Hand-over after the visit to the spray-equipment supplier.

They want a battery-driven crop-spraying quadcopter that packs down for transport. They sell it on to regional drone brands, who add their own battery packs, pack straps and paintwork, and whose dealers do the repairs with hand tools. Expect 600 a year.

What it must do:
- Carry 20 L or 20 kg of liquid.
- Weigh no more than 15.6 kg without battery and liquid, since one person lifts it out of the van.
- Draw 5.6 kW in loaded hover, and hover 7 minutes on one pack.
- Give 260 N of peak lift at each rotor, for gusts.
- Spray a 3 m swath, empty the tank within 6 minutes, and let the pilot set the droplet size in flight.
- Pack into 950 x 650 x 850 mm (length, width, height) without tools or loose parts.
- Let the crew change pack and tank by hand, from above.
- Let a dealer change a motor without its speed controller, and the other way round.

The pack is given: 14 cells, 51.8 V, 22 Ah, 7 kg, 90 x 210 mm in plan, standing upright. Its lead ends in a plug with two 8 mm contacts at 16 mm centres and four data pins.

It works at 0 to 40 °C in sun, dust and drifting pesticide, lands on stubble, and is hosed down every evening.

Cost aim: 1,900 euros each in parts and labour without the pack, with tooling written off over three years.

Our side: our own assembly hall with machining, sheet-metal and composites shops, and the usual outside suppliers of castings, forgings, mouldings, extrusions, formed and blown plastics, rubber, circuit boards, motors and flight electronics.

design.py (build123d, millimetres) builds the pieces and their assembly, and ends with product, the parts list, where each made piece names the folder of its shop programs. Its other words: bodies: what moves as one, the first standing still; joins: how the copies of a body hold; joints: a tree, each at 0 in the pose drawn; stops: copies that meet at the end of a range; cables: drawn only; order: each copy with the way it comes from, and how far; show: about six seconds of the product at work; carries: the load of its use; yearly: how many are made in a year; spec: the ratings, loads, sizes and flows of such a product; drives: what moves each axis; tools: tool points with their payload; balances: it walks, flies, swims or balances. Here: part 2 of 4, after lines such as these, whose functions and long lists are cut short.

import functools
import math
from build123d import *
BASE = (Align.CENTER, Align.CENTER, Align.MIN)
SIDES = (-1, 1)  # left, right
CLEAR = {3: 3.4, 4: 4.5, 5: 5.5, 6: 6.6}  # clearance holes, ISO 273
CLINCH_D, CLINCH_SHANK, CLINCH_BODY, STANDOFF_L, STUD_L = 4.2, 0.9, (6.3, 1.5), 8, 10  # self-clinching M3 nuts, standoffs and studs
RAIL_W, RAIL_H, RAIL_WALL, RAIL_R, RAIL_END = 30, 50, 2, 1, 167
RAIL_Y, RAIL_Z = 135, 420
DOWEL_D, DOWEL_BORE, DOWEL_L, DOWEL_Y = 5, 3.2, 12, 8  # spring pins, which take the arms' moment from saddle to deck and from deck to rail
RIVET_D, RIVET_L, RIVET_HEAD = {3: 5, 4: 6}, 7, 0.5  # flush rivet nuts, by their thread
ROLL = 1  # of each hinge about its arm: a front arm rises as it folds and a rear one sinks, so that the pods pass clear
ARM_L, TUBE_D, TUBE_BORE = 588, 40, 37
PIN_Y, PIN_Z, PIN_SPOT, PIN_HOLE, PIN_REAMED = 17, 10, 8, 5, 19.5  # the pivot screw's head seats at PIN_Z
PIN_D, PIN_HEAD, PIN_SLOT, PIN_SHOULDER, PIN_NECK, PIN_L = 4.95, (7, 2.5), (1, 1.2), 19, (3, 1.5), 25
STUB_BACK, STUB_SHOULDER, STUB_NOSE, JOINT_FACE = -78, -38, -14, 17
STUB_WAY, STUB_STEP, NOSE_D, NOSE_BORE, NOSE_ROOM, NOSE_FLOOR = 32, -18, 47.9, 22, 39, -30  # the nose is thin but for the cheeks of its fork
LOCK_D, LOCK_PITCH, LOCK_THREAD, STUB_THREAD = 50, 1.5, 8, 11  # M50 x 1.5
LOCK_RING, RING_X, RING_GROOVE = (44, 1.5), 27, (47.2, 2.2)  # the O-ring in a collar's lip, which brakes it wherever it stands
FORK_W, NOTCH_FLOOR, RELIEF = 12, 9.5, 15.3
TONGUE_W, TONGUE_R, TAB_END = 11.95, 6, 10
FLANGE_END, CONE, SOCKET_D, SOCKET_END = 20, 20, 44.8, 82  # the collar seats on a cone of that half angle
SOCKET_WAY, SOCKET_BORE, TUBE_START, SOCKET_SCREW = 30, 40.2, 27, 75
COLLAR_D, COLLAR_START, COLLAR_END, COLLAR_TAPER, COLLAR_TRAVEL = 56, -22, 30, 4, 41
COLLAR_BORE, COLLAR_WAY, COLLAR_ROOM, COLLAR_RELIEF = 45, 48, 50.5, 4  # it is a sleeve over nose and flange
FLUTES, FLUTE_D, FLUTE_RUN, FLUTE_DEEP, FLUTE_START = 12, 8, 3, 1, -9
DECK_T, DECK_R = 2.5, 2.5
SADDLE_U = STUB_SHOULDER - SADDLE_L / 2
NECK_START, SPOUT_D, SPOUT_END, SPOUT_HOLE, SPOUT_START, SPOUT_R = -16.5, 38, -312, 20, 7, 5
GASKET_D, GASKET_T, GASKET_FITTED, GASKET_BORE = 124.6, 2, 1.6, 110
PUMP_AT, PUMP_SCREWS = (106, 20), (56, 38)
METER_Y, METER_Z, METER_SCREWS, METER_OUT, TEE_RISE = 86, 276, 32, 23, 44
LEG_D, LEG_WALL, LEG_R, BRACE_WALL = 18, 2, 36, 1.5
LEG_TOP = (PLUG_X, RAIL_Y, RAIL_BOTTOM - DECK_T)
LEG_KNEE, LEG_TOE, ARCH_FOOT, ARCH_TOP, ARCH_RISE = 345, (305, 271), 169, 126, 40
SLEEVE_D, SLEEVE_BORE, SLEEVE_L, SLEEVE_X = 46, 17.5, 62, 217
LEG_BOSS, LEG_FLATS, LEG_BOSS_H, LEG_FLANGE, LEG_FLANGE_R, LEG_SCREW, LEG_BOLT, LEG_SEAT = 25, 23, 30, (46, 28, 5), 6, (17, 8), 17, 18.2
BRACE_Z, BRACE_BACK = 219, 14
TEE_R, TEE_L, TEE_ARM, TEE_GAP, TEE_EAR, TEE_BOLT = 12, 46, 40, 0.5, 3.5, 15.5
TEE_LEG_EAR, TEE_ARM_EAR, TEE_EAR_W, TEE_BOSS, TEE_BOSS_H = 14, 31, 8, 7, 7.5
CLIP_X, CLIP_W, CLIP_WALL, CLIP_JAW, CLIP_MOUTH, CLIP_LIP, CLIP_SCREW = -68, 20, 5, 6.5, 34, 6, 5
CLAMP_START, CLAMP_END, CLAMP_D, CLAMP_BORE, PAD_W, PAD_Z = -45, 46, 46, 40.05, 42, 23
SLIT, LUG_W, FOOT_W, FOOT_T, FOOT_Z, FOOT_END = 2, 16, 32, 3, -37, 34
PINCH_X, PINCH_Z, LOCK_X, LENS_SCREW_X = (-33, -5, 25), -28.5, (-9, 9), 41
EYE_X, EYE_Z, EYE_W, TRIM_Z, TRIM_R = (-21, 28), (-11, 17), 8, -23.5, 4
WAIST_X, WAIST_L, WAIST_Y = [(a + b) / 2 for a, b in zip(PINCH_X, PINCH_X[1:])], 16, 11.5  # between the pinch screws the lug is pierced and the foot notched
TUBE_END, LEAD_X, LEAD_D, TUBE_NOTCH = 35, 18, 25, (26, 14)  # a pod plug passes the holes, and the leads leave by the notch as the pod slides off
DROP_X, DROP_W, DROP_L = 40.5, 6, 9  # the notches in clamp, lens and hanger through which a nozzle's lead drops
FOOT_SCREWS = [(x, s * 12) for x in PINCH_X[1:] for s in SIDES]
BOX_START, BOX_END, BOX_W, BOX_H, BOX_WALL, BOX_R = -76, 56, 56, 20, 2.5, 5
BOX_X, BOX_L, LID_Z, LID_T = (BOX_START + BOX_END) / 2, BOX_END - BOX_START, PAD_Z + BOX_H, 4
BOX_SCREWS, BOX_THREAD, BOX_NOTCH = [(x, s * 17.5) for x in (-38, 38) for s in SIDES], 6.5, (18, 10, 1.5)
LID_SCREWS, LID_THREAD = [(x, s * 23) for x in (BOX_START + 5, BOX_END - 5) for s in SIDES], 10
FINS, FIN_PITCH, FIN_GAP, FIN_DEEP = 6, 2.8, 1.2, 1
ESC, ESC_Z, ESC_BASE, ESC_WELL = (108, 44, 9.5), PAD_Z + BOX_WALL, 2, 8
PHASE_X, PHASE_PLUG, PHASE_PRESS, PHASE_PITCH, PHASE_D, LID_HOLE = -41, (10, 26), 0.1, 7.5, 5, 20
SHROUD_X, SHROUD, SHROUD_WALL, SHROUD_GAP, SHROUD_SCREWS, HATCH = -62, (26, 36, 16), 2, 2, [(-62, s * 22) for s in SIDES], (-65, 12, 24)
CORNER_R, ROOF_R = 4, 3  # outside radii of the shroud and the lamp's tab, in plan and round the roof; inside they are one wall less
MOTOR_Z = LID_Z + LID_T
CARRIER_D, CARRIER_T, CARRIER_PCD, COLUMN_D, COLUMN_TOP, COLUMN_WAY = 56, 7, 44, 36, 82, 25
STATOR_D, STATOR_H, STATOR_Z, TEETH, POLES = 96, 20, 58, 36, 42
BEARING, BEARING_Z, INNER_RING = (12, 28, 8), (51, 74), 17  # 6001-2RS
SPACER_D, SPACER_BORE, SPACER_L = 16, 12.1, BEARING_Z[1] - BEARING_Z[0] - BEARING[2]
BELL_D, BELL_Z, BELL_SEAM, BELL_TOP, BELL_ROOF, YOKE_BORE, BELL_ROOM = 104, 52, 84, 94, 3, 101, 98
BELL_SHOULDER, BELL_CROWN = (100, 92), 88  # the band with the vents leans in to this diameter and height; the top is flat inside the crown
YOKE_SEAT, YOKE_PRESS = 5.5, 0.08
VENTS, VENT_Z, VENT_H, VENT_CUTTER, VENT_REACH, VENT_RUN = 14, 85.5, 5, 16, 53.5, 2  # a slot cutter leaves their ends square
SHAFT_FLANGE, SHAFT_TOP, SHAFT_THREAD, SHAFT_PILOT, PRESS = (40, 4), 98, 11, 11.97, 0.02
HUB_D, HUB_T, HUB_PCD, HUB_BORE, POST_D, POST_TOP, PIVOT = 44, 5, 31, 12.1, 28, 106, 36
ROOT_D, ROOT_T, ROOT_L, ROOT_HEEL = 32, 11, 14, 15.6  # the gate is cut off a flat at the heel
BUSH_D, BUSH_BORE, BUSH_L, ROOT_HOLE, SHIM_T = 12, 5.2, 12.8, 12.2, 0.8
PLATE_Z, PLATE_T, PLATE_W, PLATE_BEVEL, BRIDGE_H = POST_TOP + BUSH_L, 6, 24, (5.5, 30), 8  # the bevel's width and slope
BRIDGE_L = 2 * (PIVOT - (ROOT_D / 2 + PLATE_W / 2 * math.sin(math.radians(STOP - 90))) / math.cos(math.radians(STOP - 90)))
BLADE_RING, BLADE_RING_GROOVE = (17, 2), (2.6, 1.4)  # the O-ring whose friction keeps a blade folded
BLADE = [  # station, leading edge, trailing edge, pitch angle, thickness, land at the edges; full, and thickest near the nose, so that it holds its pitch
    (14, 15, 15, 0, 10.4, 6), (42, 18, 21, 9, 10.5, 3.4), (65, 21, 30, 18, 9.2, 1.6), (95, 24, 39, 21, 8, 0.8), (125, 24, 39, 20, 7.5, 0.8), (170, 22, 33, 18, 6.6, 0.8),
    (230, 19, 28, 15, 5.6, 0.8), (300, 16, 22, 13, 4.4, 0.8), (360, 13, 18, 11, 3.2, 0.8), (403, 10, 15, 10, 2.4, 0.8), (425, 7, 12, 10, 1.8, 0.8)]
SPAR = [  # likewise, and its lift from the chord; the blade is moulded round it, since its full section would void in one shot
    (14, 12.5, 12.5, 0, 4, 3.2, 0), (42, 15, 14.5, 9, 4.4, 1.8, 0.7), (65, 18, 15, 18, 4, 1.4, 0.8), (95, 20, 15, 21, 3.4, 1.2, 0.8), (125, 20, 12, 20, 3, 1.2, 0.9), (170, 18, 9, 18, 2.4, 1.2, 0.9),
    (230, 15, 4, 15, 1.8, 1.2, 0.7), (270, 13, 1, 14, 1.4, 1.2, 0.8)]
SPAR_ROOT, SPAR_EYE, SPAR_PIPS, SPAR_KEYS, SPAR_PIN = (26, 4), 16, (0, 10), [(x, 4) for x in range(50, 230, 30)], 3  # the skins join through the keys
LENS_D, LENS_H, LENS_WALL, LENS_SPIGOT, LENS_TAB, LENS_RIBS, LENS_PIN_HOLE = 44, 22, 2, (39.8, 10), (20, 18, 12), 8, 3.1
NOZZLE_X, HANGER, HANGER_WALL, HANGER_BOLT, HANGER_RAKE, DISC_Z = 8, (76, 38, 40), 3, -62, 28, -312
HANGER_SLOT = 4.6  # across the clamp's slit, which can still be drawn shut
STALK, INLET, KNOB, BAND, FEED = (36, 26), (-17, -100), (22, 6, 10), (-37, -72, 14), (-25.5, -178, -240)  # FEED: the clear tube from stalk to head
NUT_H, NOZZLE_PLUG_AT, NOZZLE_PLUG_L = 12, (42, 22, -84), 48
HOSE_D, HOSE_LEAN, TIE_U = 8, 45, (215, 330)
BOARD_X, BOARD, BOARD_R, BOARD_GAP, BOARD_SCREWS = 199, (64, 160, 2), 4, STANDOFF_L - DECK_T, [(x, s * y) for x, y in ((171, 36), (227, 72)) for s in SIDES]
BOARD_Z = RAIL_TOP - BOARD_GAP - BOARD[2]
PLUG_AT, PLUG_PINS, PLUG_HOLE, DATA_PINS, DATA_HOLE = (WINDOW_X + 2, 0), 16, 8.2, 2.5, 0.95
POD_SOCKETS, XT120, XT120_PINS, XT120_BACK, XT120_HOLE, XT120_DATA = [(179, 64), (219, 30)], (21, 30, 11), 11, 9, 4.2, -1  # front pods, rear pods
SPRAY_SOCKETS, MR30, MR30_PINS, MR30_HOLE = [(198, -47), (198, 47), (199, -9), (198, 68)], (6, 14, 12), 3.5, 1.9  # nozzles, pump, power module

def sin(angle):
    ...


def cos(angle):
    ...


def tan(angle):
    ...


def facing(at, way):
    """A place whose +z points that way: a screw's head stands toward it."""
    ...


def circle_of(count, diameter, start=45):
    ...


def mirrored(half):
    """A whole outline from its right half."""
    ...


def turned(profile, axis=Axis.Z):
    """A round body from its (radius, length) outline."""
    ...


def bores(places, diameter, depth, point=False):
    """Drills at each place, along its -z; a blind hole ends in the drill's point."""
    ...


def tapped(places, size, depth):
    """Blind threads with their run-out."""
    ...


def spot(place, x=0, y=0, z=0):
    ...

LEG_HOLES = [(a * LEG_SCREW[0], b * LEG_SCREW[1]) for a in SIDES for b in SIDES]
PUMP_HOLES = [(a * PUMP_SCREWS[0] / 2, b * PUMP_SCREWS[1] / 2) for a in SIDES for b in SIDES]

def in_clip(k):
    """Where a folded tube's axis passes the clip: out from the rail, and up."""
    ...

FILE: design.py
def arm_clip_moulding():
    """Two jaws for the folded tubes; +x points away from the rail, y is up."""
    r, w, jaw = TUBE_D / 2, CLIP_WALL, CLIP_JAW
    throat, flare = math.sqrt(r * r - CLIP_MOUTH ** 2 / 4), CLIP_LIP * tan(35)
    with BuildSketch() as outline:
        Rectangle(w, RAIL_H - 2, align=(Align.MIN, Align.CENTER))
        for (x, y), s in zip((in_clip(0), in_clip(2)), (1, -1)):
            strut = [(0, s * 6), (x - 4, y - s * (r + jaw - 1)), (x - 19, y + s * 16), (0, s * 24)]
            Polygon(*strut[::s], align=None)
            with Locations((x, y)):
                Circle(r + jaw)
                Polygon(*mirrored([(throat - 2, CLIP_MOUTH / 2 + jaw), (throat + CLIP_LIP, CLIP_MOUTH / 2 + w + flare)])[::-1], align=None)
                Circle(r, mode=Mode.SUBTRACT)
                Polygon(*mirrored([(throat, CLIP_MOUTH / 2), (throat + CLIP_LIP, CLIP_MOUTH / 2 + flare), (2 * r, CLIP_MOUTH / 2 + flare)])[::-1], align=None, mode=Mode.SUBTRACT)
            for window in ([(w, s * 10), (16, s * 10), (w, s * 21.5)], [(22, s * 10.5), (x - 17, y - s * (r + 1.5)), (x - r - jaw + 1, s * 25), (x - r - jaw, s * 35.5), (8.5, s * 23.5)]):
                Polygon(*window[::s], align=None, mode=Mode.SUBTRACT)
    with BuildPart() as part:
        extrude(outline.sketch, CLIP_W / 2, taper=1)
        mirror(about=Plane.XY)
    return part.part


CLIP_HOLES = [facing((CLIP_WALL, 0, s * CLIP_SCREW), (1, 0, 0)) for s in SIDES]


def make_arm_clip():
    with BuildPart() as part:
        add(arm_clip_moulding())
        add(bores(CLIP_HOLES, CLEAR[4], CLIP_WALL + 1), mode=Mode.SUBTRACT)
    return part.part


# ---------------------------------------------------------------- landing gear
def leg_point(z, x=None):
    """On the right loop's rear leg at that height, or at another x in the loop's plane."""
    share = (LEG_KNEE - z) / (LEG_KNEE - SLEEVE_D / 2)
    return Vector(LEG_TOP[0] + share * (LEG_TOE[0] - LEG_TOP[0]) if x is None else x, LEG_TOP[1] + share * (LEG_TOE[1] - LEG_TOP[1]), z)


LOOP_HALF = [Vector(LEG_TOP), leg_point(LEG_KNEE), leg_point(SLEEVE_D / 2), leg_point(SLEEVE_D / 2, ARCH_FOOT), leg_point(SLEEVE_D / 2 + ARCH_RISE, ARCH_TOP)]
LOOP = LOOP_HALF + [Vector(-p.X, p.Y, p.Z) for p in reversed(LOOP_HALF)]
LOOP_HOLES = [facing((s * (LEG_TOP[0] + LEG_D / 2), RAIL_Y, LEG_TOP[2] - LEG_BOLT), (s, 0, 0)) for s in SIDES]
LEG_WAY = (leg_point(0) - leg_point(LEG_KNEE)).normalized()
TEE_ANGLE = LEG_WAY.get_angle(Vector(0, -1, 0))
BRACE_END = leg_point(BRACE_Z)


def make_landing_loop():
    with BuildPart() as part:
        with BuildLine() as spine:
            FilletPolyline(LOOP, radius=LEG_R)
        with BuildSketch(Plane(LOOP[0])):
            Circle(LEG_D / 2)
            Circle(LEG_D / 2 - LEG_WALL, mode=Mode.SUBTRACT)
        sweep(path=spine.line)
        add(bores([place * Pos(0, 0, 1) for place in LOOP_HOLES], CLEAR[4], LEG_D + 2), mode=Mode.SUBTRACT)
    return part.part


def tube(outside, bore, length):
    with BuildPart() as part:
        Cylinder(outside / 2, length, align=BASE)
        Hole(bore / 2)
    return part.part


def make_foot_sleeve():
    return tube(SLEEVE_D, SLEEVE_BORE, SLEEVE_L)


BRACE_L = round(2 * (BRACE_END.Y - BRACE_BACK))


def make_brace():
    return tube(LEG_D, LEG_D - 2 * BRACE_WALL, BRACE_L)


def leg_boss():
    """Its flats seat the cross bolt's head and nut."""
    with BuildSketch() as boss:
        Circle(LEG_BOSS / 2)
        Rectangle(LEG_FLATS, 2 * LEG_BOSS, mode=Mode.INTERSECT)
    return boss.sketch


def make_leg_socket():
    """Its flange lies under z = 0."""
    with BuildPart() as part:
        with BuildSketch():
            RectangleRounded(*LEG_FLANGE[:2], LEG_FLANGE_R)
            with Locations(LEG_HOLES):
                Circle(CLEAR[4] / 2, mode=Mode.SUBTRACT)
        extrude(amount=-LEG_FLANGE[2])
        extrude(leg_boss(), -LEG_BOSS_H)
        add(turned([(0, 0), (LEG_SEAT / 2, 0), (LEG_SEAT / 2, 0.5 - LEG_BOSS_H), (LEG_SEAT / 2 + 0.5, -LEG_BOSS_H), (0, -LEG_BOSS_H)]), mode=Mode.SUBTRACT)
        add(bores([facing((LEG_FLATS / 2, 0, -LEG_BOLT), (1, 0, 0))], CLEAR[4], LEG_FLATS), mode=Mode.SUBTRACT)
    return part.part


TEE_BOLTS = [tuple(spot(Rot(0, 0, TEE_ANGLE), TEE_ARM_EAR, s * TEE_BOLT))[:2] for s in SIDES] + [(s * TEE_LEG_EAR, -TEE_BOLT) for s in SIDES]


def tee_bores(hand):
    """For the leg, and for the brace up to its shoulder."""
    r, far = LEG_D / 2, 2 * TEE_L
    brace = turned([(0, 0), (r - 1, 0), (r - 1, BRACE_BACK - 0.5), (r, BRACE_BACK - 0.4), (r, far), (0, far)], Axis.X)
    return [turned([(0, -far), (r, -far), (r, far), (0, far)], Axis.X), Rot(0, 0, hand * TEE_ANGLE) * brace]


def tee_half(hand, screw_hole, boss):
    """Half of the clamp between a leg (along x) and the brace."""
    branch = Rot(0, 0, hand * TEE_ANGLE)
    bolts = [(x, hand * y) for x, y in TEE_BOLTS]
    with BuildPart() as part:
        add(turned([(0, -TEE_L / 2), (TEE_R, 0.4 - TEE_L / 2), (TEE_R, TEE_L / 2 - 0.4), (0, TEE_L / 2)], Axis.X))
        add(branch * turned([(0, 0), (TEE_R - 0.3, 0), (TEE_R - 0.3, TEE_ARM - 0.4), (0, TEE_ARM)], Axis.X))
        with BuildSketch(Plane.XY.offset(TEE_GAP)):
            with Locations(branch * Pos(TEE_ARM_EAR, 0)):
                SlotCenterToCenter(2 * TEE_BOLT, TEE_EAR_W, rotation=90)
            with Locations([(x, y / 2) for x, y in bolts[2:]]):
                SlotCenterToCenter(TEE_BOLT, TEE_EAR_W, rotation=90)
        extrude(amount=TEE_EAR, taper=1.5)
        with BuildSketch(Plane.XY.offset(TEE_GAP)):
            with Locations(bolts):
                Circle(TEE_BOSS / 2)
        extrude(amount=boss, taper=1.5)
        split(bisect_by=Plane.XY.offset(TEE_GAP))
        add(tee_bores(hand), mode=Mode.SUBTRACT)
        add(bores([Pos(x, y, TEE_GAP + boss) for x, y in bolts], screw_hole, boss), mode=Mode.SUBTRACT)
    return part.part


def make_tee_half_a():
    return tee_half(1, CLEAR[3], TEE_EAR)


def make_tee_half_b():
    return tee_half(-1, 3, TEE_BOSS_H)


# ---------------------------------------------------------------- folding joint
CHEEK_Y = PIN_Y - TONGUE_R  # the inside of the fork's cheeks, and of the tongue
STUB_PROFILE = [(STUB_WAY / 2 + 1, STUB_BACK), (TUBE_D / 2 - 1, STUB_BACK), (TUBE_D / 2, STUB_BACK + 1), (TUBE_D / 2, STUB_SHOULDER), (LOCK_D / 2, STUB_SHOULDER),
                (LOCK_D / 2, STUB_NOSE - 1), (NOSE_D / 2, STUB_NOSE), (NOSE_D / 2, JOINT_FACE - 0.5), (NOSE_D / 2 - 0.5, JOINT_FACE),
                (NOSE_BORE / 2, JOINT_FACE), (NOSE_BORE / 2, STUB_STEP + 3), (STUB_WAY / 2, STUB_STEP), (STUB_WAY / 2, STUB_BACK + 1)]
STUB_HOLES = [Pos(SADDLE_U, 0, 0) * Rot(turn, 0, 0) * Pos(0, 0, TUBE_D / 2) for turn in (-ROLL, 180 + ROLL)]  # the strap's screw sets the roll
PIN_SEAT = Pos(0, PIN_Y, PIN_Z)


def nose_room():
    with BuildSketch(Plane.YZ.offset(NOSE_FLOOR)) as room:
        Circle(NOSE_ROOM / 2)
        with Locations((CHEEK_Y, 0)):
            Rectangle(NOSE_D, NOSE_D, align=(Align.MIN, Align.CENTER), mode=Mode.SUBTRACT)
        fillet(room.vertices().group_by(Axis.X)[-1], 7)
    return room.sketch


def make_hinge_stub():
    drilled = PIN_HOLE / 2 - 0.1
    pin_hole = turned([(0, PIN_Z), (PIN_SPOT / 2, PIN_Z), (PIN_SPOT / 2, 0), (PIN_HOLE / 2, 0), (PIN_HOLE / 2, -PIN_REAMED), (drilled, -PIN_REAMED), (drilled, -PIN_REAMED - 0.7),
                       (2, -PIN_REAMED - 0.7 - (drilled - 2) / tan(59)), (2, -NOSE_D), (0, -NOSE_D)])
    with BuildPart() as part:
        add(turned(STUB_PROFILE, Axis.X))
        extrude(nose_room(), JOINT_FACE - NOSE_FLOOR, mode=Mode.SUBTRACT)
        with Locations((STUB_NOSE, 0, 0)):
            Box(LOCK_D, LOCK_D, FORK_W, align=(Align.MIN, Align.MIN, Align.CENTER), mode=Mode.SUBTRACT)
        with Locations((NOTCH_FLOOR, 0, 0)):
            Box(LOCK_D, LOCK_D, FORK_W, align=(Align.MIN, Align.MAX, Align.CENTER), mode=Mode.SUBTRACT)
        with Locations((RELIEF, PIN_Y, 0)):
            Box(LOCK_D, LOCK_D, LOCK_D, align=(Align.MIN, Align.MIN, Align.CENTER), mode=Mode.SUBTRACT)
        add([PIN_SEAT * pin_hole, *bores(STUB_HOLES, 4, 5)], mode=Mode.SUBTRACT)
    return part.part


PIN_PROFILE = [(0, PIN_HEAD[1]), (PIN_HEAD[0] / 2 - 0.4, PIN_HEAD[1]), (PIN_HEAD[0] / 2, PIN_HEAD[1] - 0.4), (PIN_HEAD[0] / 2, 0), (PIN_D / 2, 0), (PIN_D / 2, 0.3 - PIN_SHOULDER),
               (PIN_D / 2 - 0.3, -PIN_SHOULDER), (PIN_NECK[0] / 2, -PIN_SHOULDER), (PIN_NECK[0] / 2, -PIN_SHOULDER - PIN_NECK[1]), (2, -PIN_SHOULDER - PIN_NECK[1]), (2, 0.5 - PIN_L), (1.5, -PIN_L), (0, -PIN_L)]


def make_hinge_pin():
    """A slotted shoulder screw: it slides through both cheeks and the tongue, and its M4 tip holds it."""
    with BuildPart() as part:
        add(turned(PIN_PROFILE))
        with Locations((0, 0, PIN_HEAD[1] - PIN_SLOT[1])):
            Box(PIN_SPOT, *PIN_SLOT, align=BASE, mode=Mode.SUBTRACT)
    return part.part


def on_cone(diameter):
    return diameter / 2, FLANGE_END + (NOSE_D - diameter) / 2 / tan(CONE)


SOCKET_PROFILE = [(NOSE_BORE / 2, -TONGUE_R), (NOSE_D / 2, -TONGUE_R), on_cone(NOSE_D), on_cone(SOCKET_D), (SOCKET_D / 2, SOCKET_END - 1), (SOCKET_D / 2 - 0.6, SOCKET_END),
                  (SOCKET_BORE / 2 + 0.5, SOCKET_END), (SOCKET_BORE / 2, SOCKET_END - 0.5), (SOCKET_BORE / 2, TUBE_START), (NOSE_BORE / 2, TUBE_START)]
SOCKET_HOLES = [facing((SOCKET_SCREW, 0, s * SOCKET_D / 2), (0, 0, s)) for s in SIDES]
SOCKET_WAY_AT = facing((-TONGUE_R, CHEEK_Y - SOCKET_WAY / 2, 0), (-1, 0, 0))


def make_arm_socket():
    with BuildPart() as kept:
        with BuildSketch():
            with Locations((0, PIN_Y)):
                Circle(TONGUE_R)
                Rectangle(JOINT_FACE, 2 * TONGUE_R, align=(Align.MIN, Align.CENTER))
            with Locations((TAB_END, 0)):
                Rectangle(JOINT_FACE - TAB_END, LOCK_D, align=(Align.MIN, Align.MAX))
        extrude(amount=TONGUE_W / 2, both=True)
        with Locations((JOINT_FACE, 0, 0)):
            Box(SOCKET_END, 2 * LOCK_D, 2 * LOCK_D, align=(Align.MIN, Align.CENTER, Align.CENTER))
    with BuildPart() as part:
        add(turned(SOCKET_PROFILE, Axis.X))
        add(bores([SOCKET_WAY_AT], SOCKET_WAY, TONGUE_R + TUBE_START), mode=Mode.SUBTRACT)
        add(kept.part, mode=Mode.INTERSECT)
        add(bores([PIN_SEAT], PIN_HOLE, 2 * PIN_Z) + bores(SOCKET_HOLES, 4, 4), mode=Mode.SUBTRACT)
    return part.part


COLLAR_PROFILE = [(LOCK_D / 2 + 0.3, COLLAR_START), (COLLAR_D / 2 - 1.5, COLLAR_START), (COLLAR_D / 2, COLLAR_START + COLLAR_TAPER), (COLLAR_D / 2, COLLAR_END - COLLAR_TAPER), (COLLAR_D / 2 - 2, COLLAR_END),
                  (COLLAR_BORE / 2 + 0.4, COLLAR_END), (COLLAR_BORE / 2, COLLAR_END - 0.4), on_cone(COLLAR_BORE), on_cone(COLLAR_WAY), (COLLAR_WAY / 2, STUB_NOSE + COLLAR_RELIEF),
                  (COLLAR_ROOM / 2, STUB_NOSE + COLLAR_RELIEF), (COLLAR_ROOM / 2, STUB_NOSE), (LOCK_D / 2, STUB_NOSE), (LOCK_D / 2, COLLAR_START + 0.3)]
FLUTE_R = (COLLAR_D + FLUTE_D) / 2 - FLUTE_DEEP


def make_lock_collar():
    with BuildPart() as part:
        add(turned(COLLAR_PROFILE, Axis.X))
        add(bores([facing((RING_X + RING_GROOVE[1] / 2, 0, 0), (1, 0, 0))], *RING_GROOVE), mode=Mode.SUBTRACT)
        with BuildSketch(Plane.YZ.offset(FLUTE_START)):
            with PolarLocations(FLUTE_R, FLUTES):
                SlotCenterToCenter(FLUTE_RUN, FLUTE_D, rotation=90)
        extrude(amount=COLLAR_END - FLUTE_START, mode=Mode.SUBTRACT)
    return part.part


LOCK_HOLES = [facing((x, s * CLAMP_D / 2, 0), (0, s, 0)) for x in LOCK_X for s in SIDES]
LENS_HOLES = [facing((LENS_SCREW_X, s * CLAMP_D / 2, 0), (0, s, 0)) for s in SIDES]


def make_arm_tube():
    """Roll-wrapped carbon tube, which its supplier cuts, drills and notches."""
    pod = Pos(ARM_L, 0, 0)
    with BuildPart() as part:
        add(turned([(TUBE_BORE / 2, TUBE_START), (TUBE_D / 2, TUBE_START), (TUBE_D / 2, ARM_L + TUBE_END), (TUBE_BORE / 2, ARM_L + TUBE_END)], Axis.X))
        add(bores(SOCKET_HOLES, 5, 6) + bores([pod * place for place in LOCK_HOLES], 3.1, 6), mode=Mode.SUBTRACT)
        with BuildSketch():
            with Locations((ARM_L + TUBE_END, 0)):
                SlotOverall(2 * TUBE_NOTCH[0], TUBE_NOTCH[1])
        extrude(amount=TUBE_D, mode=Mode.SUBTRACT)
    return part.part


# ---------------------------------------------------------------- pod
def clamp_section(bore=CLAMP_BORE):
    with BuildSketch() as section:
        Circle(CLAMP_D / 2)
        Rectangle(PAD_W, PAD_Z, align=(Align.CENTER, Align.MIN))
        Rectangle(LUG_W, -FOOT_Z, align=(Align.CENTER, Align.MAX))
        with Locations((0, FOOT_Z)):
            RectangleRounded(FOOT_W, FOOT_T, 1, align=(Align.CENTER, Align.MIN))
        Circle(bore / 2, mode=Mode.SUBTRACT)
    return section.sketch


PINCHES = [facing((x, LUG_W / 2, PINCH_Z), (0, 1, 0)) for x in PINCH_X]
FOOT_HOLES = [facing((x, y, FOOT_Z), (0, 0, -1)) for x, y in FOOT_SCREWS]
PAD_HOLES = [Pos(x, y, PAD_Z) for x, y in BOX_SCREWS]


def make_pod_clamp():
    with BuildPart() as part:
        extrude(Plane.YZ.offset(CLAMP_START) * clamp_section(), CLAMP_END - CLAMP_START)
        Box(2 * CLAMP_END, SLIT, -FOOT_Z, align=(Align.CENTER, Align.CENTER, Align.MAX), mode=Mode.SUBTRACT)
        with Locations((CLAMP_END, 0, 0)):
            Box(DROP_L, DROP_W, -FOOT_Z, align=(Align.MAX, Align.CENTER, Align.MAX), mode=Mode.SUBTRACT)
        with BuildSketch(Plane.XZ):
            with Locations([(x, sum(EYE_Z) / 2) for x in EYE_X]):
                SlotOverall(EYE_Z[1] - EYE_Z[0], EYE_W, rotation=90)
            with Locations([(x, PINCH_Z) for x in WAIST_X]):
                SlotOverall(WAIST_L, EYE_W)
            with Locations((FOOT_END, TRIM_Z)):
                RectangleRounded(CLAMP_D, CLAMP_D, TRIM_R, align=(Align.MIN, Align.MAX))
        extrude(amount=CLAMP_D, both=True, mode=Mode.SUBTRACT)
        with Locations([(x, s * (WAIST_Y + FOOT_W / 2), FOOT_Z) for x in WAIST_X for s in SIDES]):
            Box(WAIST_L, FOOT_W, FOOT_T, align=BASE, mode=Mode.SUBTRACT)
        add(bores([Pos(LEAD_X, 0, PAD_Z)], LEAD_D, PAD_Z / 2) + tapped(PAD_HOLES, 3, BOX_THREAD), mode=Mode.SUBTRACT)
        add(bores(PINCHES, 4, LUG_W) + bores(LOCK_HOLES + LENS_HOLES + FOOT_HOLES, 3, 4), mode=Mode.SUBTRACT)
        add(bores(PINCHES, CLEAR[4], LUG_W / 2), mode=Mode.SUBTRACT)
    return part.part


def box_outline():
    with BuildSketch() as outline:
        with Locations((BOX_X, 0)):
            RectangleRounded(BOX_L, BOX_W, BOX_R)
    return outline.sketch


def box_room():
    """The pocket leaves a post in each corner for the lid's screws."""
    with BuildSketch() as room:
        with Locations((BOX_X, 0)):
            RectangleRounded(BOX_L - 20, BOX_W - 2 * BOX_WALL, 5.5)
            RectangleRounded(BOX_L - 2 * BOX_WALL, BOX_W - 22, 5.5)
    return room.sketch


FIN_Z = [PAD_Z + BOX_H / 2 + (k - (FINS - 1) / 2) * FIN_PITCH for k in range(FINS)]
NOTCH_Y = (BOX_W + BOX_NOTCH[1]) / 2 - BOX_NOTCH[2]


def make_controller_box():
    with BuildPart() as part:
        extrude(Plane.XY.offset(PAD_Z) * box_outline(), BOX_H)
        extrude(Plane.XY.offset(PAD_Z + BOX_WALL) * box_room(), BOX_H, mode=Mode.SUBTRACT)
        with Locations([(BOX_X, s * BOX_W / 2, z) for s in SIDES for z in FIN_Z]):
            Box(BOX_L, 2 * FIN_DEEP, FIN_GAP, mode=Mode.SUBTRACT)
        with BuildSketch(Plane.XY.offset(PAD_Z)):
            with Locations([(x, s * NOTCH_Y) for x in EYE_X for s in SIDES]):
                SlotOverall(*BOX_NOTCH[:2])
        extrude(amount=BOX_NOTCH[2], mode=Mode.SUBTRACT)
        add(bores([Pos(LEAD_X, 0, LID_Z)], LEAD_D, BOX_H) + bores([Pos(x, y, LID_Z) for x, y in BOX_SCREWS], CLEAR[3], BOX_H), mode=Mode.SUBTRACT)
        add(tapped([Pos(x, y, LID_Z) for x, y in LID_SCREWS], 3, LID_THREAD), mode=Mode.SUBTRACT)
    return part.part


def make_controller_lid():
    with BuildPart() as part:
        with BuildSketch(Plane.XY.offset(LID_Z)):
            add(box_outline())
            Circle(LID_HOLE / 2, mode=Mode.SUBTRACT)
            with Locations((PHASE_X, 0)):
                RectangleRounded(*PHASE_PLUG, 3, mode=Mode.SUBTRACT)
            with Locations((HATCH[0], 0)):
                RectangleRounded(*HATCH[1:], 3, mode=Mode.SUBTRACT)
            with Locations(circle_of(4, CARRIER_PCD)):
                Circle(CLEAR[4] / 2, mode=Mode.SUBTRACT)
            with Locations(LID_SCREWS):
                Circle(CLEAR[3] / 2, mode=Mode.SUBTRACT)
            with Locations(SHROUD_SCREWS):
                Circle(1.5, mode=Mode.SUBTRACT)
        extrude(amount=LID_T)
    return part.part


def shroud_body(inset):
    """Its inner end follows the bell."""
    length, width, height = SHROUD
    with BuildPart() as body:
        with BuildSketch() as plan:
            with Locations((SHROUD_X, 0)):
                Rectangle(length - 2 * inset, width - 2 * inset)
            Circle(BELL_D / 2 + SHROUD_GAP + inset, mode=Mode.SUBTRACT)
            fillet(plan.vertices(), CORNER_R - inset)
        extrude(amount=height - inset, taper=2)
        fillet(body.edges().group_by(Axis.Z)[-1], ROOF_R - inset)
    return body.part


def make_lead_shroud():
    """Covers the hatch over the controller's set-up socket; a gusset shields each screw from the bell."""
    x, y = SHROUD_SCREWS[1]
    with BuildPart() as gusset:
        with BuildSketch():
            with Locations((x + 4.5, 0)):
                Rectangle(SHROUD_WALL, 2 * y + 9)
        extrude(amount=SHROUD[2] - 2, taper=1)
        for s in SIDES:
            split(bisect_by=Plane((0, s * y, SHROUD[2] / 2 + 1), z_dir=(0, -s, -1)))
        Box(BELL_D * 2, SHROUD[1] - 2 * SHROUD_WALL, BELL_D, mode=Mode.SUBTRACT)
    with BuildPart() as part:
        add([shroud_body(0), gusset.part])
        with BuildSketch():
            with Locations((x, 0)):
                RectangleRounded(9, 2 * y + 8, 2)
            with Locations(SHROUD_SCREWS):
                Circle(CLEAR[3] / 2, mode=Mode.SUBTRACT)
        extrude(amount=SHROUD_WALL)
        add(shroud_body(SHROUD_WALL), mode=Mode.SUBTRACT)
    return part.part


SEAT_R, SHAFT_R = (BEARING[1] - PRESS) / 2, BEARING[0] / 2

CARRIER_PROFILE = [(SEAT_R + 0.5, MOTOR_Z), (CARRIER_D / 2 - 0.5, MOTOR_Z), (CARRIER_D / 2, MOTOR_Z + 0.5), (CARRIER_D / 2, MOTOR_Z + CARRIER_T), (COLUMN_D / 2 + 1.5, MOTOR_Z + CARRIER_T),
                   (COLUMN_D / 2 + 1.5, STATOR_Z), ((COLUMN_D + PRESS) / 2, STATOR_Z), ((COLUMN_D + PRESS) / 2, COLUMN_TOP - 2), (COLUMN_D / 2 - 0.7, COLUMN_TOP), (SEAT_R + 0.5, COLUMN_TOP),
                   (SEAT_R, COLUMN_TOP - 0.5), (SEAT_R, BEARING_Z[1]), (COLUMN_WAY / 2, BEARING_Z[1]), (COLUMN_WAY / 2, BEARING_Z[0] + BEARING[2]), (SEAT_R, BEARING_Z[0] + BEARING[2]), (SEAT_R, MOTOR_Z + 0.5)]


def make_stator_carrier():
    """The stator's seat is knurled between the bearings"""
    with BuildPart() as part:
        add(turned(CARRIER_PROFILE))
        add(bores([Pos(x, y, MOTOR_Z + CARRIER_T) for x, y in circle_of(4, CARRIER_PCD)], 4, CARRIER_T), mode=Mode.SUBTRACT)
    return part.part


ROOF_Z = BELL_TOP - BELL_ROOF
SHAFT_PROFILE = [(0, BEARING_Z[0] + 0.2), (SHAFT_R - 0.5, BEARING_Z[0] + 0.2), (SHAFT_R, BEARING_Z[0] + 0.7), (SHAFT_R, COLUMN_TOP), (8, COLUMN_TOP), (8, ROOF_Z - SHAFT_FLANGE[1]),
                 (SHAFT_FLANGE[0] / 2, ROOF_Z - SHAFT_FLANGE[1]), (SHAFT_FLANGE[0] / 2, ROOF_Z), (SHAFT_PILOT / 2, ROOF_Z), (SHAFT_PILOT / 2, SHAFT_TOP - 0.7), (SHAFT_R - 0.7, SHAFT_TOP), (0, SHAFT_TOP)]


def make_rotor_shaft():
    """The hub's screws clamp the bell on its flange"""
    with BuildPart() as part:
        add(turned(SHAFT_PROFILE))
        add(tapped([facing((0, 0, SHAFT_PROFILE[0][1]), (0, 0, -1))], 5, SHAFT_THREAD), mode=Mode.SUBTRACT)
        add(bores([Pos(x, y, ROOF_Z) for x, y in circle_of(4, HUB_PCD)], 4, SHAFT_FLANGE[1]), mode=Mode.SUBTRACT)
    return part.part


def make_bearing_spacer():
    """Between the inner rings, so that the thrust screw doesn't load the balls"""
    return tube(SPACER_D, SPACER_BORE, SPACER_L)


BELL_PROFILE = [(SHAFT_R, ROOF_Z + 0.7), (SHAFT_R + 0.7, ROOF_Z), (BELL_ROOM / 2 - 2, ROOF_Z), (BELL_ROOM / 2, BELL_SEAM), (BELL_ROOM / 2, BELL_SEAM - YOKE_SEAT), (YOKE_BORE / 2 - 0.4, BELL_SEAM - YOKE_SEAT),
                ((YOKE_BORE + YOKE_PRESS) / 2, BELL_SEAM - YOKE_SEAT + 1), ((YOKE_BORE + YOKE_PRESS) / 2, BELL_SEAM), (BELL_D / 2, BELL_SEAM), (BELL_D / 2, VENT_Z - 0.5),
                (BELL_SHOULDER[0] / 2, BELL_SHOULDER[1]), (BELL_CROWN / 2, BELL_TOP), (SHAFT_R, BELL_TOP)]


def make_bell_cap():
    with BuildPart() as part:
        add(turned(BELL_PROFILE))
        with BuildSketch(Plane.XY.offset(VENT_Z)):
            with PolarLocations(VENT_REACH, VENTS):
                SlotCenterToCenter(2 * VENT_RUN, VENT_CUTTER, rotation=90)
        extrude(amount=VENT_H, mode=Mode.SUBTRACT)
        add(bores([Pos(x, y, BELL_TOP) for x, y in circle_of(4, HUB_PCD)], CLEAR[4], BELL_ROOF), mode=Mode.SUBTRACT)
    return part.part


YOKE_PROFILE = [(YOKE_BORE / 2, BELL_Z), (BELL_D / 2 - 0.4, BELL_Z), (BELL_D / 2, BELL_Z + 0.4), (BELL_D / 2, BELL_SEAM), (YOKE_BORE / 2 + 0.3, BELL_SEAM), (YOKE_BORE / 2, BELL_SEAM - 0.3)]


def make_rotor_yoke():
    with BuildPart() as part:
        add(turned(YOKE_PROFILE))
    return part.part


def hub_outline():
    lean = math.degrees(math.asin((HUB_D - POST_D) / 2 / PIVOT))
    with BuildSketch() as outline:
        Circle(HUB_D / 2)
        with GridLocations(0, 2 * PIVOT, 1, 2):
            Circle(POST_D / 2)
        for s in SIDES:
            flank = [(HUB_D / 2 * cos(lean), s * HUB_D / 2 * sin(lean)), (POST_D / 2 * cos(lean), s * (PIVOT + POST_D / 2 * sin(lean)))]
            Polygon(*(flank + [(-x, y) for x, y in reversed(flank)])[::s], align=None)
    return outline.sketch


def make_propeller_hub():
    with BuildPart() as part:
        extrude(Plane.XY.offset(BELL_TOP) * hub_outline(), HUB_T)
        with BuildSketch(Plane.XY.offset(BELL_TOP)):
            with GridLocations(0, 2 * PIVOT, 1, 2):
                Circle(POST_D / 2)
        extrude(amount=POST_TOP - BELL_TOP)
        add(bores([Pos(0, s * PIVOT, POST_TOP) for s in SIDES], 5, POST_TOP - BELL_TOP) + bores([Pos(0, 0, POST_TOP)], HUB_BORE, POST_TOP - BELL_TOP), mode=Mode.SUBTRACT)
        add(bores([Pos(x, y, BELL_TOP + HUB_T) for x, y in circle_of(4, HUB_PCD)], CLEAR[4], HUB_T), mode=Mode.SUBTRACT)
    return part.part


def make_hub_plate():
    """The bridge under it stops the blades' fold."""
    with BuildPart() as part:
        with BuildSketch(Plane.XY.offset(PLATE_Z)):
            SlotCenterToCenter(2 * PIVOT, PLATE_W, rotation=90)
            with GridLocations(0, 2 * PIVOT, 1, 2):
                Circle(BUSH_BORE / 2, mode=Mode.SUBTRACT)
        extrude(amount=PLATE_T)
        top = part.faces().sort_by(Axis.Z)[-1]
        chamfer(top.outer_wire().edges(), PLATE_BEVEL[0], angle=PLATE_BEVEL[1], reference=top)
        with Locations((0, 0, PLATE_Z - BRIDGE_H)):
            Box(PLATE_W, BRIDGE_L, BRIDGE_H, align=BASE)
    return part.part


def make_blade_bush():
    return tube(BUSH_D, BUSH_BORE, BUSH_L)


def blade_section(hand, station, lead, trail, angle, thick, edge, lift=0):
    """An aerofoil with a land at each edge, sheared to its pitch angle."""
    shares = (0, 0.04, 0.12, 0.3, 0.5, 0.75, 1)
    bulges = (0, 0.6, 0.92, 1, 0.72, 0.32, 0)
    skin = lambda s, part: [Vector(station, hand * (y := lead - share * (lead + trail)), lift + y * tan(angle) + s * (edge / 2 + part * bulge * (thick - edge))) for share, bulge in zip(shares, bulges)]
    back, face = skin(1, 0.5 if angle == 0 else 0.75), skin(-1, 0.5 if angle == 0 else 0.25)
    curve = lambda points: Edge.make_spline(points, parameters=[math.sqrt(share + 0.05) for share in shares])
    return Face(Wire([curve(back), Edge.make_line(back[-1], face[-1]), curve(face), Edge.make_line(face[0], back[0])]))


def ring_groove():
    middle, top, (wide, deep) = sum(BLADE_RING) / 2, ROOT_T / 2, BLADE_RING_GROOVE
    return turned([(middle - wide / 2, top - deep), (middle + wide / 2, top - deep), (middle + wide / 2 + 0.05, top), (middle - wide / 2 - 0.05, top)])


def whole_blade(hand):
    """The span runs along +x from the pivot; the leading edge lies toward hand * y. The aerofoil grows out of the root at its full thickness."""
    with BuildPart() as root:
        with BuildSketch():
            with Locations((ROOT_L / 2, 0)):
                SlotCenterToCenter(ROOT_L, ROOT_D)
            with Locations((-ROOT_HEEL, 0)):
                Rectangle(ROOT_D, ROOT_D, align=(Align.MAX, Align.CENTER), mode=Mode.SUBTRACT)
            Circle(ROOT_HOLE / 2, mode=Mode.SUBTRACT)
        extrude(amount=ROOT_T / 2, taper=1)
        chamfer(root.faces().sort_by(Axis.Z)[-1].outer_wire().edges(), 0.8)
        mirror(about=Plane.XY)
    with BuildPart() as part:
        loft([blade_section(hand, *row) for row in BLADE])
        add(root.part)
        add(ring_groove(), mode=Mode.SUBTRACT)
    return part.part


def spar_leaf(hand):
    with BuildPart() as part:
        with BuildSketch():
            with Locations((ROOT_L / 2, 0)):
                SlotCenterToCenter(ROOT_L, SPAR_ROOT[0])
            Circle(ROOT_HOLE / 2 + 1, mode=Mode.SUBTRACT)
        extrude(amount=SPAR_ROOT[1] / 2, both=True)
        loft([blade_section(hand, *row) for row in SPAR])
        add(bores([Pos(x, hand * y, ROOT_T) for x, y in SPAR_KEYS], SPAR_PIN, 2 * ROOT_T), mode=Mode.SUBTRACT)
    return part.part


def spar_posts(hand):
    """They reach through the skin and hold the spar in the mould: its eye, and the pips onto which the melt of the thicker upper skin presses it."""
    eye = turned([(0, -ROOT_T), (SPAR_EYE / 2 - 0.3, -ROOT_T), (SPAR_EYE / 2, 0), (SPAR_EYE / 2 - 0.3, ROOT_T), (0, ROOT_T)])
    return [eye, *bores([Pos(x, hand * y, lift + y * tan(angle)) for x, _, _, angle, _, _, lift in SPAR[4::2] for y in SPAR_PIPS], SPAR_PIN, ROOT_T)]


def spar(hand):
    whole, leaf = whole_blade(hand), spar_leaf(hand)
    with BuildPart() as part:
        add([leaf, *[whole & post for post in spar_posts(hand)]])
    return part.part


def blade(hand):
    whole, inside = whole_blade(hand), [spar_leaf(hand), *spar_posts(hand)]
    with BuildPart() as part:
        add(whole)
        for each in inside:
            add(each, mode=Mode.SUBTRACT)
    return part.part


def make_clockwise_spar():
    return spar(-1)


def make_counter_spar():
    return spar(1)


def make_clockwise_blade():
    return blade(-1)


def make_counter_blade():
    return blade(1)


def tab_room():
    near, far = LENS_SPIGOT[0] / 2 + 0.1, LENS_D / 2 + LENS_TAB[1] - 2 - LENS_WALL
    with BuildPart() as room:
        with BuildSketch():
            with Locations((0, -near)):
                RectangleRounded(LENS_TAB[0] - 2 * LENS_WALL, far - near, CORNER_R - LENS_WALL, align=(Align.CENTER, Align.MAX))
        extrude(amount=LENS_TAB[2] - LENS_WALL, taper=4)
        fillet(room.edges().group_by(Axis.Z)[-1], ROOF_R - LENS_WALL)
    return room.part


def lamp_lens_moulding():
    """Its axis is z; the shoulder that meets the clamp lies at z = 0, and the tab points to -y."""
    r, w, (spigot, deep) = LENS_D / 2, LENS_WALL, LENS_SPIGOT
    inner = spigot / 2 - w
    with BuildPart() as rib:
        with BuildSketch(Plane.XY.offset(LENS_H - w)):
            with Locations((inner - 2.5, 0)):
                Rectangle(6, 1.6)
        extrude(amount=w + 4 - LENS_H, taper=0.8)
    with BuildPart() as tab:
        with BuildSketch():
            with Locations((0, 2 - r - LENS_TAB[1])):
                RectangleRounded(LENS_TAB[0], LENS_TAB[1] + r / 2, CORNER_R, align=(Align.CENTER, Align.MIN))
        extrude(amount=LENS_TAB[2], taper=4)
        fillet(tab.edges().group_by(Axis.Z)[-1], ROOF_R)
    with BuildPart() as part:
        add(turned([(0, LENS_H), (r - 2.5, LENS_H), (r - 2, 3), (r, 3), (r, 0), (spigot / 2, 0), (spigot / 2 - 0.2, -deep), (0, -deep)]))
        fillet(part.edges().filter_by(GeomType.CIRCLE).sort_by(Axis.Z)[-1], 3)
        add(tab.part)
        add(tab_room(), mode=Mode.SUBTRACT)
        add(turned([(0, LENS_H - w), (inner - 1.5, LENS_H - w), (inner - 0.7, LENS_H - w - 0.8), (inner - 0.4, 0), (inner - 0.2, 0), (inner, -deep), (0, -deep)]), mode=Mode.SUBTRACT)
        with PolarLocations(0, LENS_RIBS, 180 / LENS_RIBS):
            add(rib.part)
        with BuildSketch(Plane.XY.offset(-deep)):
            with Locations((0, -inner)):
                Rectangle(DROP_W + 0.5, DROP_W + 2)
        extrude(amount=deep - w, taper=1.5, mode=Mode.SUBTRACT)
    return part.part


LENS_PINS = [facing((s * LENS_SPIGOT[0] / 2, 0, LENS_SCREW_X - CLAMP_END), (s, 0, 0)) for s in SIDES]


def make_lamp_lens():
    with BuildPart() as part:
        add(lamp_lens_moulding())
        add(bores(LENS_PINS, LENS_PIN_HOLE, LENS_WALL + 1), mode=Mode.SUBTRACT)
    return part.part


HANGER_HOLES = [facing((NOZZLE_X, s * HANGER[1] / 2, HANGER_BOLT), (0, s, 0)) for s in SIDES]


def hanger_section():
    with BuildSketch() as section:
        with Locations((0, FOOT_Z)):
            Rectangle(*HANGER[1:], align=(Align.CENTER, Align.MAX))
        with Locations((0, FOOT_Z - HANGER_WALL)):
            Rectangle(HANGER[1] - 2 * HANGER_WALL, HANGER[2], align=(Align.CENTER, Align.MAX), mode=Mode.SUBTRACT)
    return section.sketch


def make_nozzle_hanger():
    half = HANGER[0] / 2
    with BuildPart() as part:
        extrude(Plane.YZ.offset(NOZZLE_X) * hanger_section(), half, both=True)
        for s in SIDES:
            split(bisect_by=Plane((NOZZLE_X + s * half, 0, FOOT_Z), z_dir=(-s * cos(HANGER_RAKE), 0, sin(HANGER_RAKE))))
        with BuildSketch(Plane.XY.offset(FOOT_Z)):
            with Locations(FOOT_SCREWS):
                SlotOverall(HANGER_SLOT, CLEAR[3], rotation=90)
            with Locations((NOZZLE_X + half, 0)):
                SlotOverall(2 * DROP_L, DROP_W)
        extrude(amount=-HANGER_WALL, mode=Mode.SUBTRACT)
        add(bores(HANGER_HOLES, CLEAR[6], HANGER_WALL), mode=Mode.SUBTRACT)
    return part.part


def hanging(x, y):
    return Pos(x, y, BOARD_Z) * Rot(180, 0, 0)


POD_PLACES = [hanging(x, s * y) * Rot(0, 0, 90 + 90 * s) for x, y in POD_SOCKETS for s in SIDES]  # each faces its own side, so the right ones are turned round
POLES_OF_PLUG = [(pole * XT120_PINS / 2, -XT120_BACK) for pole in SIDES]  # plus, then minus on the keyed side
DATA_OF_PLUG = [(s * DATA_PINS / 2, XT120_DATA) for s in SIDES]
DATA_OF_PACK = [((k - 1.5) * DATA_PINS, 0) for k in range(4)]


def make_distribution_board():
    under = lambda pins: [(spot(place, x, y).X - BOARD_X, spot(place, x, y).Y) for place in POD_PLACES for x, y in pins]
    with BuildPart() as part:
        with BuildSketch():
            RectangleRounded(*BOARD[:2], BOARD_R)
            with Locations([(x - BOARD_X, y) for x, y in BOARD_SCREWS]):
                Circle(1.6, mode=Mode.SUBTRACT)
            with Locations([(PLUG_AT[0] - BOARD_X, s * PLUG_PINS / 2) for s in SIDES]):
                Circle(PLUG_HOLE / 2, mode=Mode.SUBTRACT)
            with Locations(under(POLES_OF_PLUG)):
                Circle(XT120_HOLE / 2, mode=Mode.SUBTRACT)
            with Locations([(PLUG_AT[0] - BOARD_X + x, y) for x, y in DATA_OF_PACK]):
                Circle(DATA_HOLE / 2, mode=Mode.SUBTRACT)
            with Locations([(x - BOARD_X, y + k * MR30_PINS) for x, y in SPRAY_SOCKETS for k in (-1, 0, 1)]):
                Circle(MR30_HOLE / 2, mode=Mode.SUBTRACT)
        extrude(amount=BOARD[2])
    return part.part


# ---------------------------------------------------------------- bought parts
HEADS = {"ISO4762": {3: (5.5, 3, 2.5), 4: (7, 4, 3), 5: (8.5, 5, 4)}, "ISO7380": {3: (5.7, 1.65, 2), 4: (7.6, 2.2, 2.5), 5: (9.5, 2.75, 3)}, "ISO10642": {3: (6.7, 1.86, 2)}}
NUTS = {3: (5.5, 2.4, 4), 4: (7, 3.2, 5)}  # ISO 10511: across flats, hexagon's height, height


@functools.cache
def fastener(name):
    """A socket screw or a nylon-insert nut, by its standard's name."""
    standard, sizes = name.split(" M")
    if standard == "ISO10511":
        size = int(sizes)
        flats, low, high = NUTS[size]
        with BuildPart() as nut:
            with BuildSketch():
                RegularPolygon(flats / 2, 6, major_radius=False)
            extrude(amount=low)
            Cylinder(flats * 0.46, high, align=BASE)
            Hole(size / 2)
        return nut.part
    size, length = map(int, sizes.split("x"))
    head, high, key = HEADS[standard][size]
    r, h = size / 2, head / 2
    crown = {"ISO4762": [(r, 0), (h, 0), (h, high * 0.9), (h * 0.9, high), (0, high)],
             "ISO7380": [(r, 0), (h, 0), (h, high * 0.2), (h * 0.82, high * 0.65), (h * 0.5, high), (0, high)], "ISO10642": [(r, -high), (h, 0), (0, 0)]}[standard]
    with BuildPart() as screw:
        add(turned([(0, -length), (r * 0.8, -length), (r, r * 0.2 - length), *crown]))
        with BuildSketch(Plane.XY.offset(crown[-1][1])):
            RegularPolygon(key / 2, 6, major_radius=False)
        extrude(amount=-high * 0.55, mode=Mode.SUBTRACT)
    return screw.part


def rounded_block(length, width, height, radius=2):
    with BuildPart() as block:
        Box(length, width, height, align=BASE)
        fillet(block.edges().filter_by(Axis.Z), radius)
    return block.part


def bearing_ring(outside, bore):
    with BuildPart() as part:
        add(tube(outside, bore, BEARING[2]))
        chamfer(part.edges().filter_by(GeomType.CIRCLE), 0.3)
    return part.part


def rivet_nut(size):
    r = RIVET_D[size] / 2
    return turned([(size / 2, 0), (r + RIVET_HEAD, 0), (r, -RIVET_HEAD), (r, -RIVET_L), (size / 2, -RIVET_L)])


def clinch_nut():
    r, (body, high) = CLINCH_D / 2, CLINCH_BODY
    return turned([(1.5, -CLINCH_SHANK), (r, -CLINCH_SHANK), (r, 0), (body / 2, 0), (body / 2, high), (1.5, high)])


def o_ring(bore, cord):
    with BuildPart() as part:
        Torus((bore + cord) / 2, cord / 2)
    return part.part


def grommet(hole):
    """For a deck plate"""
    r, t = hole / 2, DECK_T
    return turned([(r - 1.5, -1.2), (r + 1, -1.2), (r + 1.5, 0), (r, 0), (r, t), (r + 1.5, t), (r + 1, t + 1.2), (r - 1.5, t + 1.2)])


def make_dowel():
    """Spring pin as fitted, its slit shut"""
    r = DOWEL_D / 2
    return turned([(DOWEL_BORE / 2, 0), (r, 0), (r, 1 - DOWEL_L), (r - 0.3, -DOWEL_L), (DOWEL_BORE / 2, -DOWEL_L)])


def clinch_stud():
    """Its head is pressed flush into the sheet"""
    return turned([(0, 0), (1.5, 0), (1.5, STUD_L - 0.35), (1.15, STUD_L), (0, STUD_L)])


def make_stator():
    """9620 stator on its spider, wound"""
    with BuildPart() as part:
        with BuildSketch(Plane.XY.offset(STATOR_Z)):
            Circle(STATOR_D / 2)
            with PolarLocations(STATOR_D / 2, TEETH, 180 / TEETH):
                Rectangle(24, 2, mode=Mode.SUBTRACT)
            with PolarLocations(27, 6):
                SlotOverall(20, 9, rotation=90, mode=Mode.SUBTRACT)
            Circle(COLUMN_D / 2, mode=Mode.SUBTRACT)
        extrude(amount=STATOR_H)
        chamfer([edge for edge in part.edges().filter_by(GeomType.CIRCLE) if edge.is_closed], 0.5)
        with BuildSketch(Plane.XY.offset(STATOR_Z - 4)):
            with PolarLocations(41, TEETH):
                Rectangle(9, 5.6)
        extrude(amount=STATOR_H + 8)
    return part.part


def make_magnet_ring():
    with BuildPart() as part:
        with BuildSketch(Plane.XY.offset(STATOR_Z)):
            Circle(YOKE_BORE / 2 - 0.03)
            Circle(STATOR_D / 2 + 0.4, mode=Mode.SUBTRACT)
            with PolarLocations(STATOR_D / 2, POLES):
                Rectangle(3, 1, mode=Mode.SUBTRACT)
        extrude(amount=STATOR_H)
    return part.part


ESC_TOP = ESC_Z + ESC[2]
PHASE_PINS = [(PHASE_X, k * PHASE_PITCH) for k in (-1, 0, 1)]


def make_speed_controller():
    """A sealed module on its heat spreader, which the box's screws hold down. Its leads leave underneath; the phase and set-up sockets face up"""
    with BuildPart() as part:
        with Locations((BOX_X, 0, ESC_Z)):
            add(rounded_block(*ESC, 6))
        with BuildSketch(Plane.XY.offset(ESC_Z + ESC_BASE)):
            with Locations([(x, math.copysign(ESC[1] / 2, y)) for x, y in BOX_SCREWS]):
                SlotCenterToCenter(ESC[1] - 2 * BOX_SCREWS[1][1], ESC_WELL, rotation=90)
        extrude(amount=ESC[2], mode=Mode.SUBTRACT)
        with Locations((BOX_X - ESC[0] / 2, 0, ESC_TOP)):
            Box(4, 12, 4, align=(Align.MIN, Align.CENTER, Align.MIN))
        add(bores([Pos(x, y, ESC_TOP) for x, y in BOX_SCREWS], CLEAR[3], ESC[2]) + bores([Pos(x, y, ESC_TOP) for x, y in PHASE_PINS], PHASE_D, 7), mode=Mode.SUBTRACT)
    return part.part


def make_phase_plug():
    """It fills its slot in the lid, holds the three leads well inside the bell, and mates as the lid goes on"""
    long, wide = PHASE_PLUG
    with BuildPart() as part:
        with Locations((PHASE_X, 0, ESC_TOP)):
            add(rounded_block(long + PHASE_PRESS, wide + PHASE_PRESS, MOTOR_Z + 1 - ESC_TOP, 3))
        with Locations((PHASE_X, 0, LID_Z - 1.5)):
            add(rounded_block(long + 3, wide + 3, 1.5, 4))
        add(bores([Pos(x, y, ESC_TOP) for x, y in PHASE_PINS], PHASE_D, 6))
    return part.part


def make_lamp():
    seat = LENS_SPIGOT[0] / 2 - LENS_WALL - 0.25
    return turned([(0, -1.6), (seat, -1.6), (seat, 0), (11, 0), (9, 6), (5, 9), (0, 10)])


NOZZLE_PLACE = Pos(NOZZLE_X, 0, 0)


def make_nozzle_body():
    """Stalk, motor and guard of the atomiser, with the band that leads its hose in."""
    head, (band_x, band_z, band_h), (feed_x, feed_top, feed_foot) = HANGER[1] - 2 * HANGER_WALL, BAND, FEED
    with BuildPart() as part:
        with Locations((NOZZLE_X, 0, HANGER_BOLT - 14)):
            add(rounded_block(STALK[0] + 4, head, 32, 4))
        with BuildSketch(Plane.XY.offset(band_z)):
            RectangleRounded(-band_x, head, 8, align=(Align.MAX, Align.CENTER))
            with Locations((INLET[0] - 5.5, 0)):
                SlotOverall(21, 14, mode=Mode.SUBTRACT)
        extrude(amount=band_h)
        with Locations((NOZZLE_X, 0, -200)):
            add(rounded_block(*STALK, 200 + HANGER_BOLT, 9))
        add(NOZZLE_PLACE * turned([(0, -192), (17, -192), (26, -202), (29, -214), (29, -234), (26.5, -236), (26.5, -250), (26, -251), (26, -270), (21, -274), (21, -290), (25, -292),
                                   (45, -301), (48, -305), (48, -309), (45, -309), (45, -306), (4, -306), (4, -280), (0, -280)]))
        with Locations([(NOZZLE_X + x, y, -216) for x, y in circle_of(4, 49)]):
            Cylinder(4, 24, align=BASE, mode=Mode.SUBTRACT)
        for x, foot, top in ((INLET[0], feed_top, INLET[1] - NUT_H), (feed_x, -270, feed_foot)):
            with BuildSketch(Plane.XY.offset(foot)):
                with Locations((x + 6, 0)):
                    SlotCenterToCenter(12, 11)
            extrude(amount=top - foot)
        add(tapped([place * Pos(0, 0, -HANGER_WALL) for place in HANGER_HOLES], 6, 10), mode=Mode.SUBTRACT)
    return part.part


def make_inlet_nut():
    with BuildPart() as part:
        with BuildSketch(Plane.XY.offset(INLET[1] - NUT_H)):
            with Locations((INLET[0], 0)):
                RegularPolygon(6, 6, major_radius=False, rotation=30)
        extrude(amount=NUT_H)
        chamfer(part.edges().group_by(Axis.Z)[-1], 0.8)
    return part.part


def make_nozzle_plug():
    """Both halves and their coupling nut; it hangs in the lead from z = 0."""
    half = [(2.5, 0), (3.5, 8), (5, 9), (5, 18), (7, 18.5)]
    return turned([(0, 0), *[(r, -z) for r, z in half], *[(r, z - NOZZLE_PLUG_L) for r, z in reversed(half)], (0, -NOZZLE_PLUG_L)])


def make_nozzle_knob():
    across, high, length = KNOB
    with BuildPart() as part:
        add(turned([(0, -length), (2.4, -length), (3, 0.6 - length), (3, 0), (across / 2, 0), (across / 2, high - 1.5), (across / 2 - 1.5, high), (0, high)]))
        with Locations((0, 0, high)):
            Box(across, 2.5, 4, rotation=(0, 0, 40), mode=Mode.SUBTRACT)
    return part.part


def make_spray_disc():
    """Its grooved face lies below the guard, so that the spray flies clear."""
    with BuildPart() as part:
        add(NOZZLE_PLACE * turned([(0, -281), (3.95, -281), (3.95, DISC_Z), (42, DISC_Z), (42, DISC_Z - 3), (14, DISC_Z - 6), (0, DISC_Z - 6)]))
        with Locations((NOZZLE_X, 0, DISC_Z - 1.5)):
            with PolarLocations(34, 24):
                Box(17, 2, 2, align=BASE, mode=Mode.SUBTRACT)
    return part.part


HOSE_OFF = (TUBE_D + HOSE_D) / 2


def make_cable_tie():
    """Round the tube and the hose under it."""
    with BuildSketch(Plane.YZ) as inside:
        Circle(TUBE_D / 2)
        lean = math.degrees(math.asin((TUBE_D - HOSE_D) / 2 / HOSE_OFF))
        with Locations((0, -HOSE_OFF)):
            Circle(HOSE_D / 2 + 0.2)
        flank = [(TUBE_D / 2 * cos(lean), -TUBE_D / 2 * sin(lean)), ((HOSE_D / 2 + 0.2) * cos(lean), -HOSE_OFF - (HOSE_D / 2 + 0.2) * sin(lean))]
        Polygon(*(flank + [(-x, y) for x, y in reversed(flank)])[::-1], align=None)
    with BuildPart() as part:
        extrude(offset(inside.sketch, 1.1, mode=Mode.PRIVATE), 2, both=True)
        with Locations((0, 0, -HOSE_OFF - HOSE_D / 2 - 2.5)):
            Box(6, 6, 4)
        extrude(inside.sketch, 4, both=True, mode=Mode.SUBTRACT)
    return part.part


PUMP_OUT, PUMP_IN = (42, 40, -28), (-14, 40, -58)


def make_pump():
    """Diaphragm pump; it hangs by the face at z = 0."""
    with BuildPart() as part:
        with Locations((0, 0, -6)):
            add(rounded_block(PUMP_SCREWS[0] + 12, PUMP_SCREWS[1] + 12, 6, 5))
        with Locations((0, 33, -52)):
            add(rounded_block(52, 56, 48, 6))
        with Locations((0, -24, -28)):
            Cylinder(23, 60, rotation=(90, 0, 0))
        add([facing(PUMP_OUT, (-1, 0, 0)) * turned([(0, 0), (9, 0), (9, 20), (0, 20)]), Pos(PUMP_IN) * turned([(0, 0), (10, 0), (10, 8), (0, 8)])])
        add(bores([Pos(x, y, 0) for x, y in PUMP_HOLES], 4, 8), mode=Mode.SUBTRACT)
    return part.part


def make_flow_meter():
    """Its flange lies at x = 0, its bore is upright."""
    with BuildPart() as part:
        Box(3, METER_SCREWS + 10, 20, align=(Align.MIN, Align.CENTER, Align.CENTER))
        with Locations((METER_OUT - 3, 0, 0)):
            Cylinder(18.5, 22, rotation=(90, 0, 0))
        with Locations((METER_OUT, 0, 0)):
            Cylinder(9.5, 56)
        add(bores([Pos(METER_OUT, 0, 28)], 12, 14) + bores([facing((3, s * METER_SCREWS / 2, 0), (1, 0, 0)) for s in SIDES], CLEAR[3], 3), mode=Mode.SUBTRACT)
    return part.part


def make_hose_tee():
    with BuildPart() as part:
        add(Rot(90, 0, 0) * turned([(0, -24), (7.5, -24), (7.5, -21.5), (6, -21.5), (6, -20), (8, -20), (8, 20), (6, 20), (6, 21.5), (7.5, 21.5), (7.5, 24), (0, 24)]))
        add(turned([(0, 0), (7.5, 0), (7.5, 28 - TEE_RISE), (6, 28 - TEE_RISE), (6, 14 - TEE_RISE), (0, 14 - TEE_RISE)]))
    return part.part


OUTLET, PROBE, STRAINER_L, STRAINER_D = (52, 0, -20), (-40, 0, -20), 28, 18


def make_outlet_gasket():
    return tube(SPOUT_D + 0.8, SPOUT_HOLE - 1, GASKET_T)
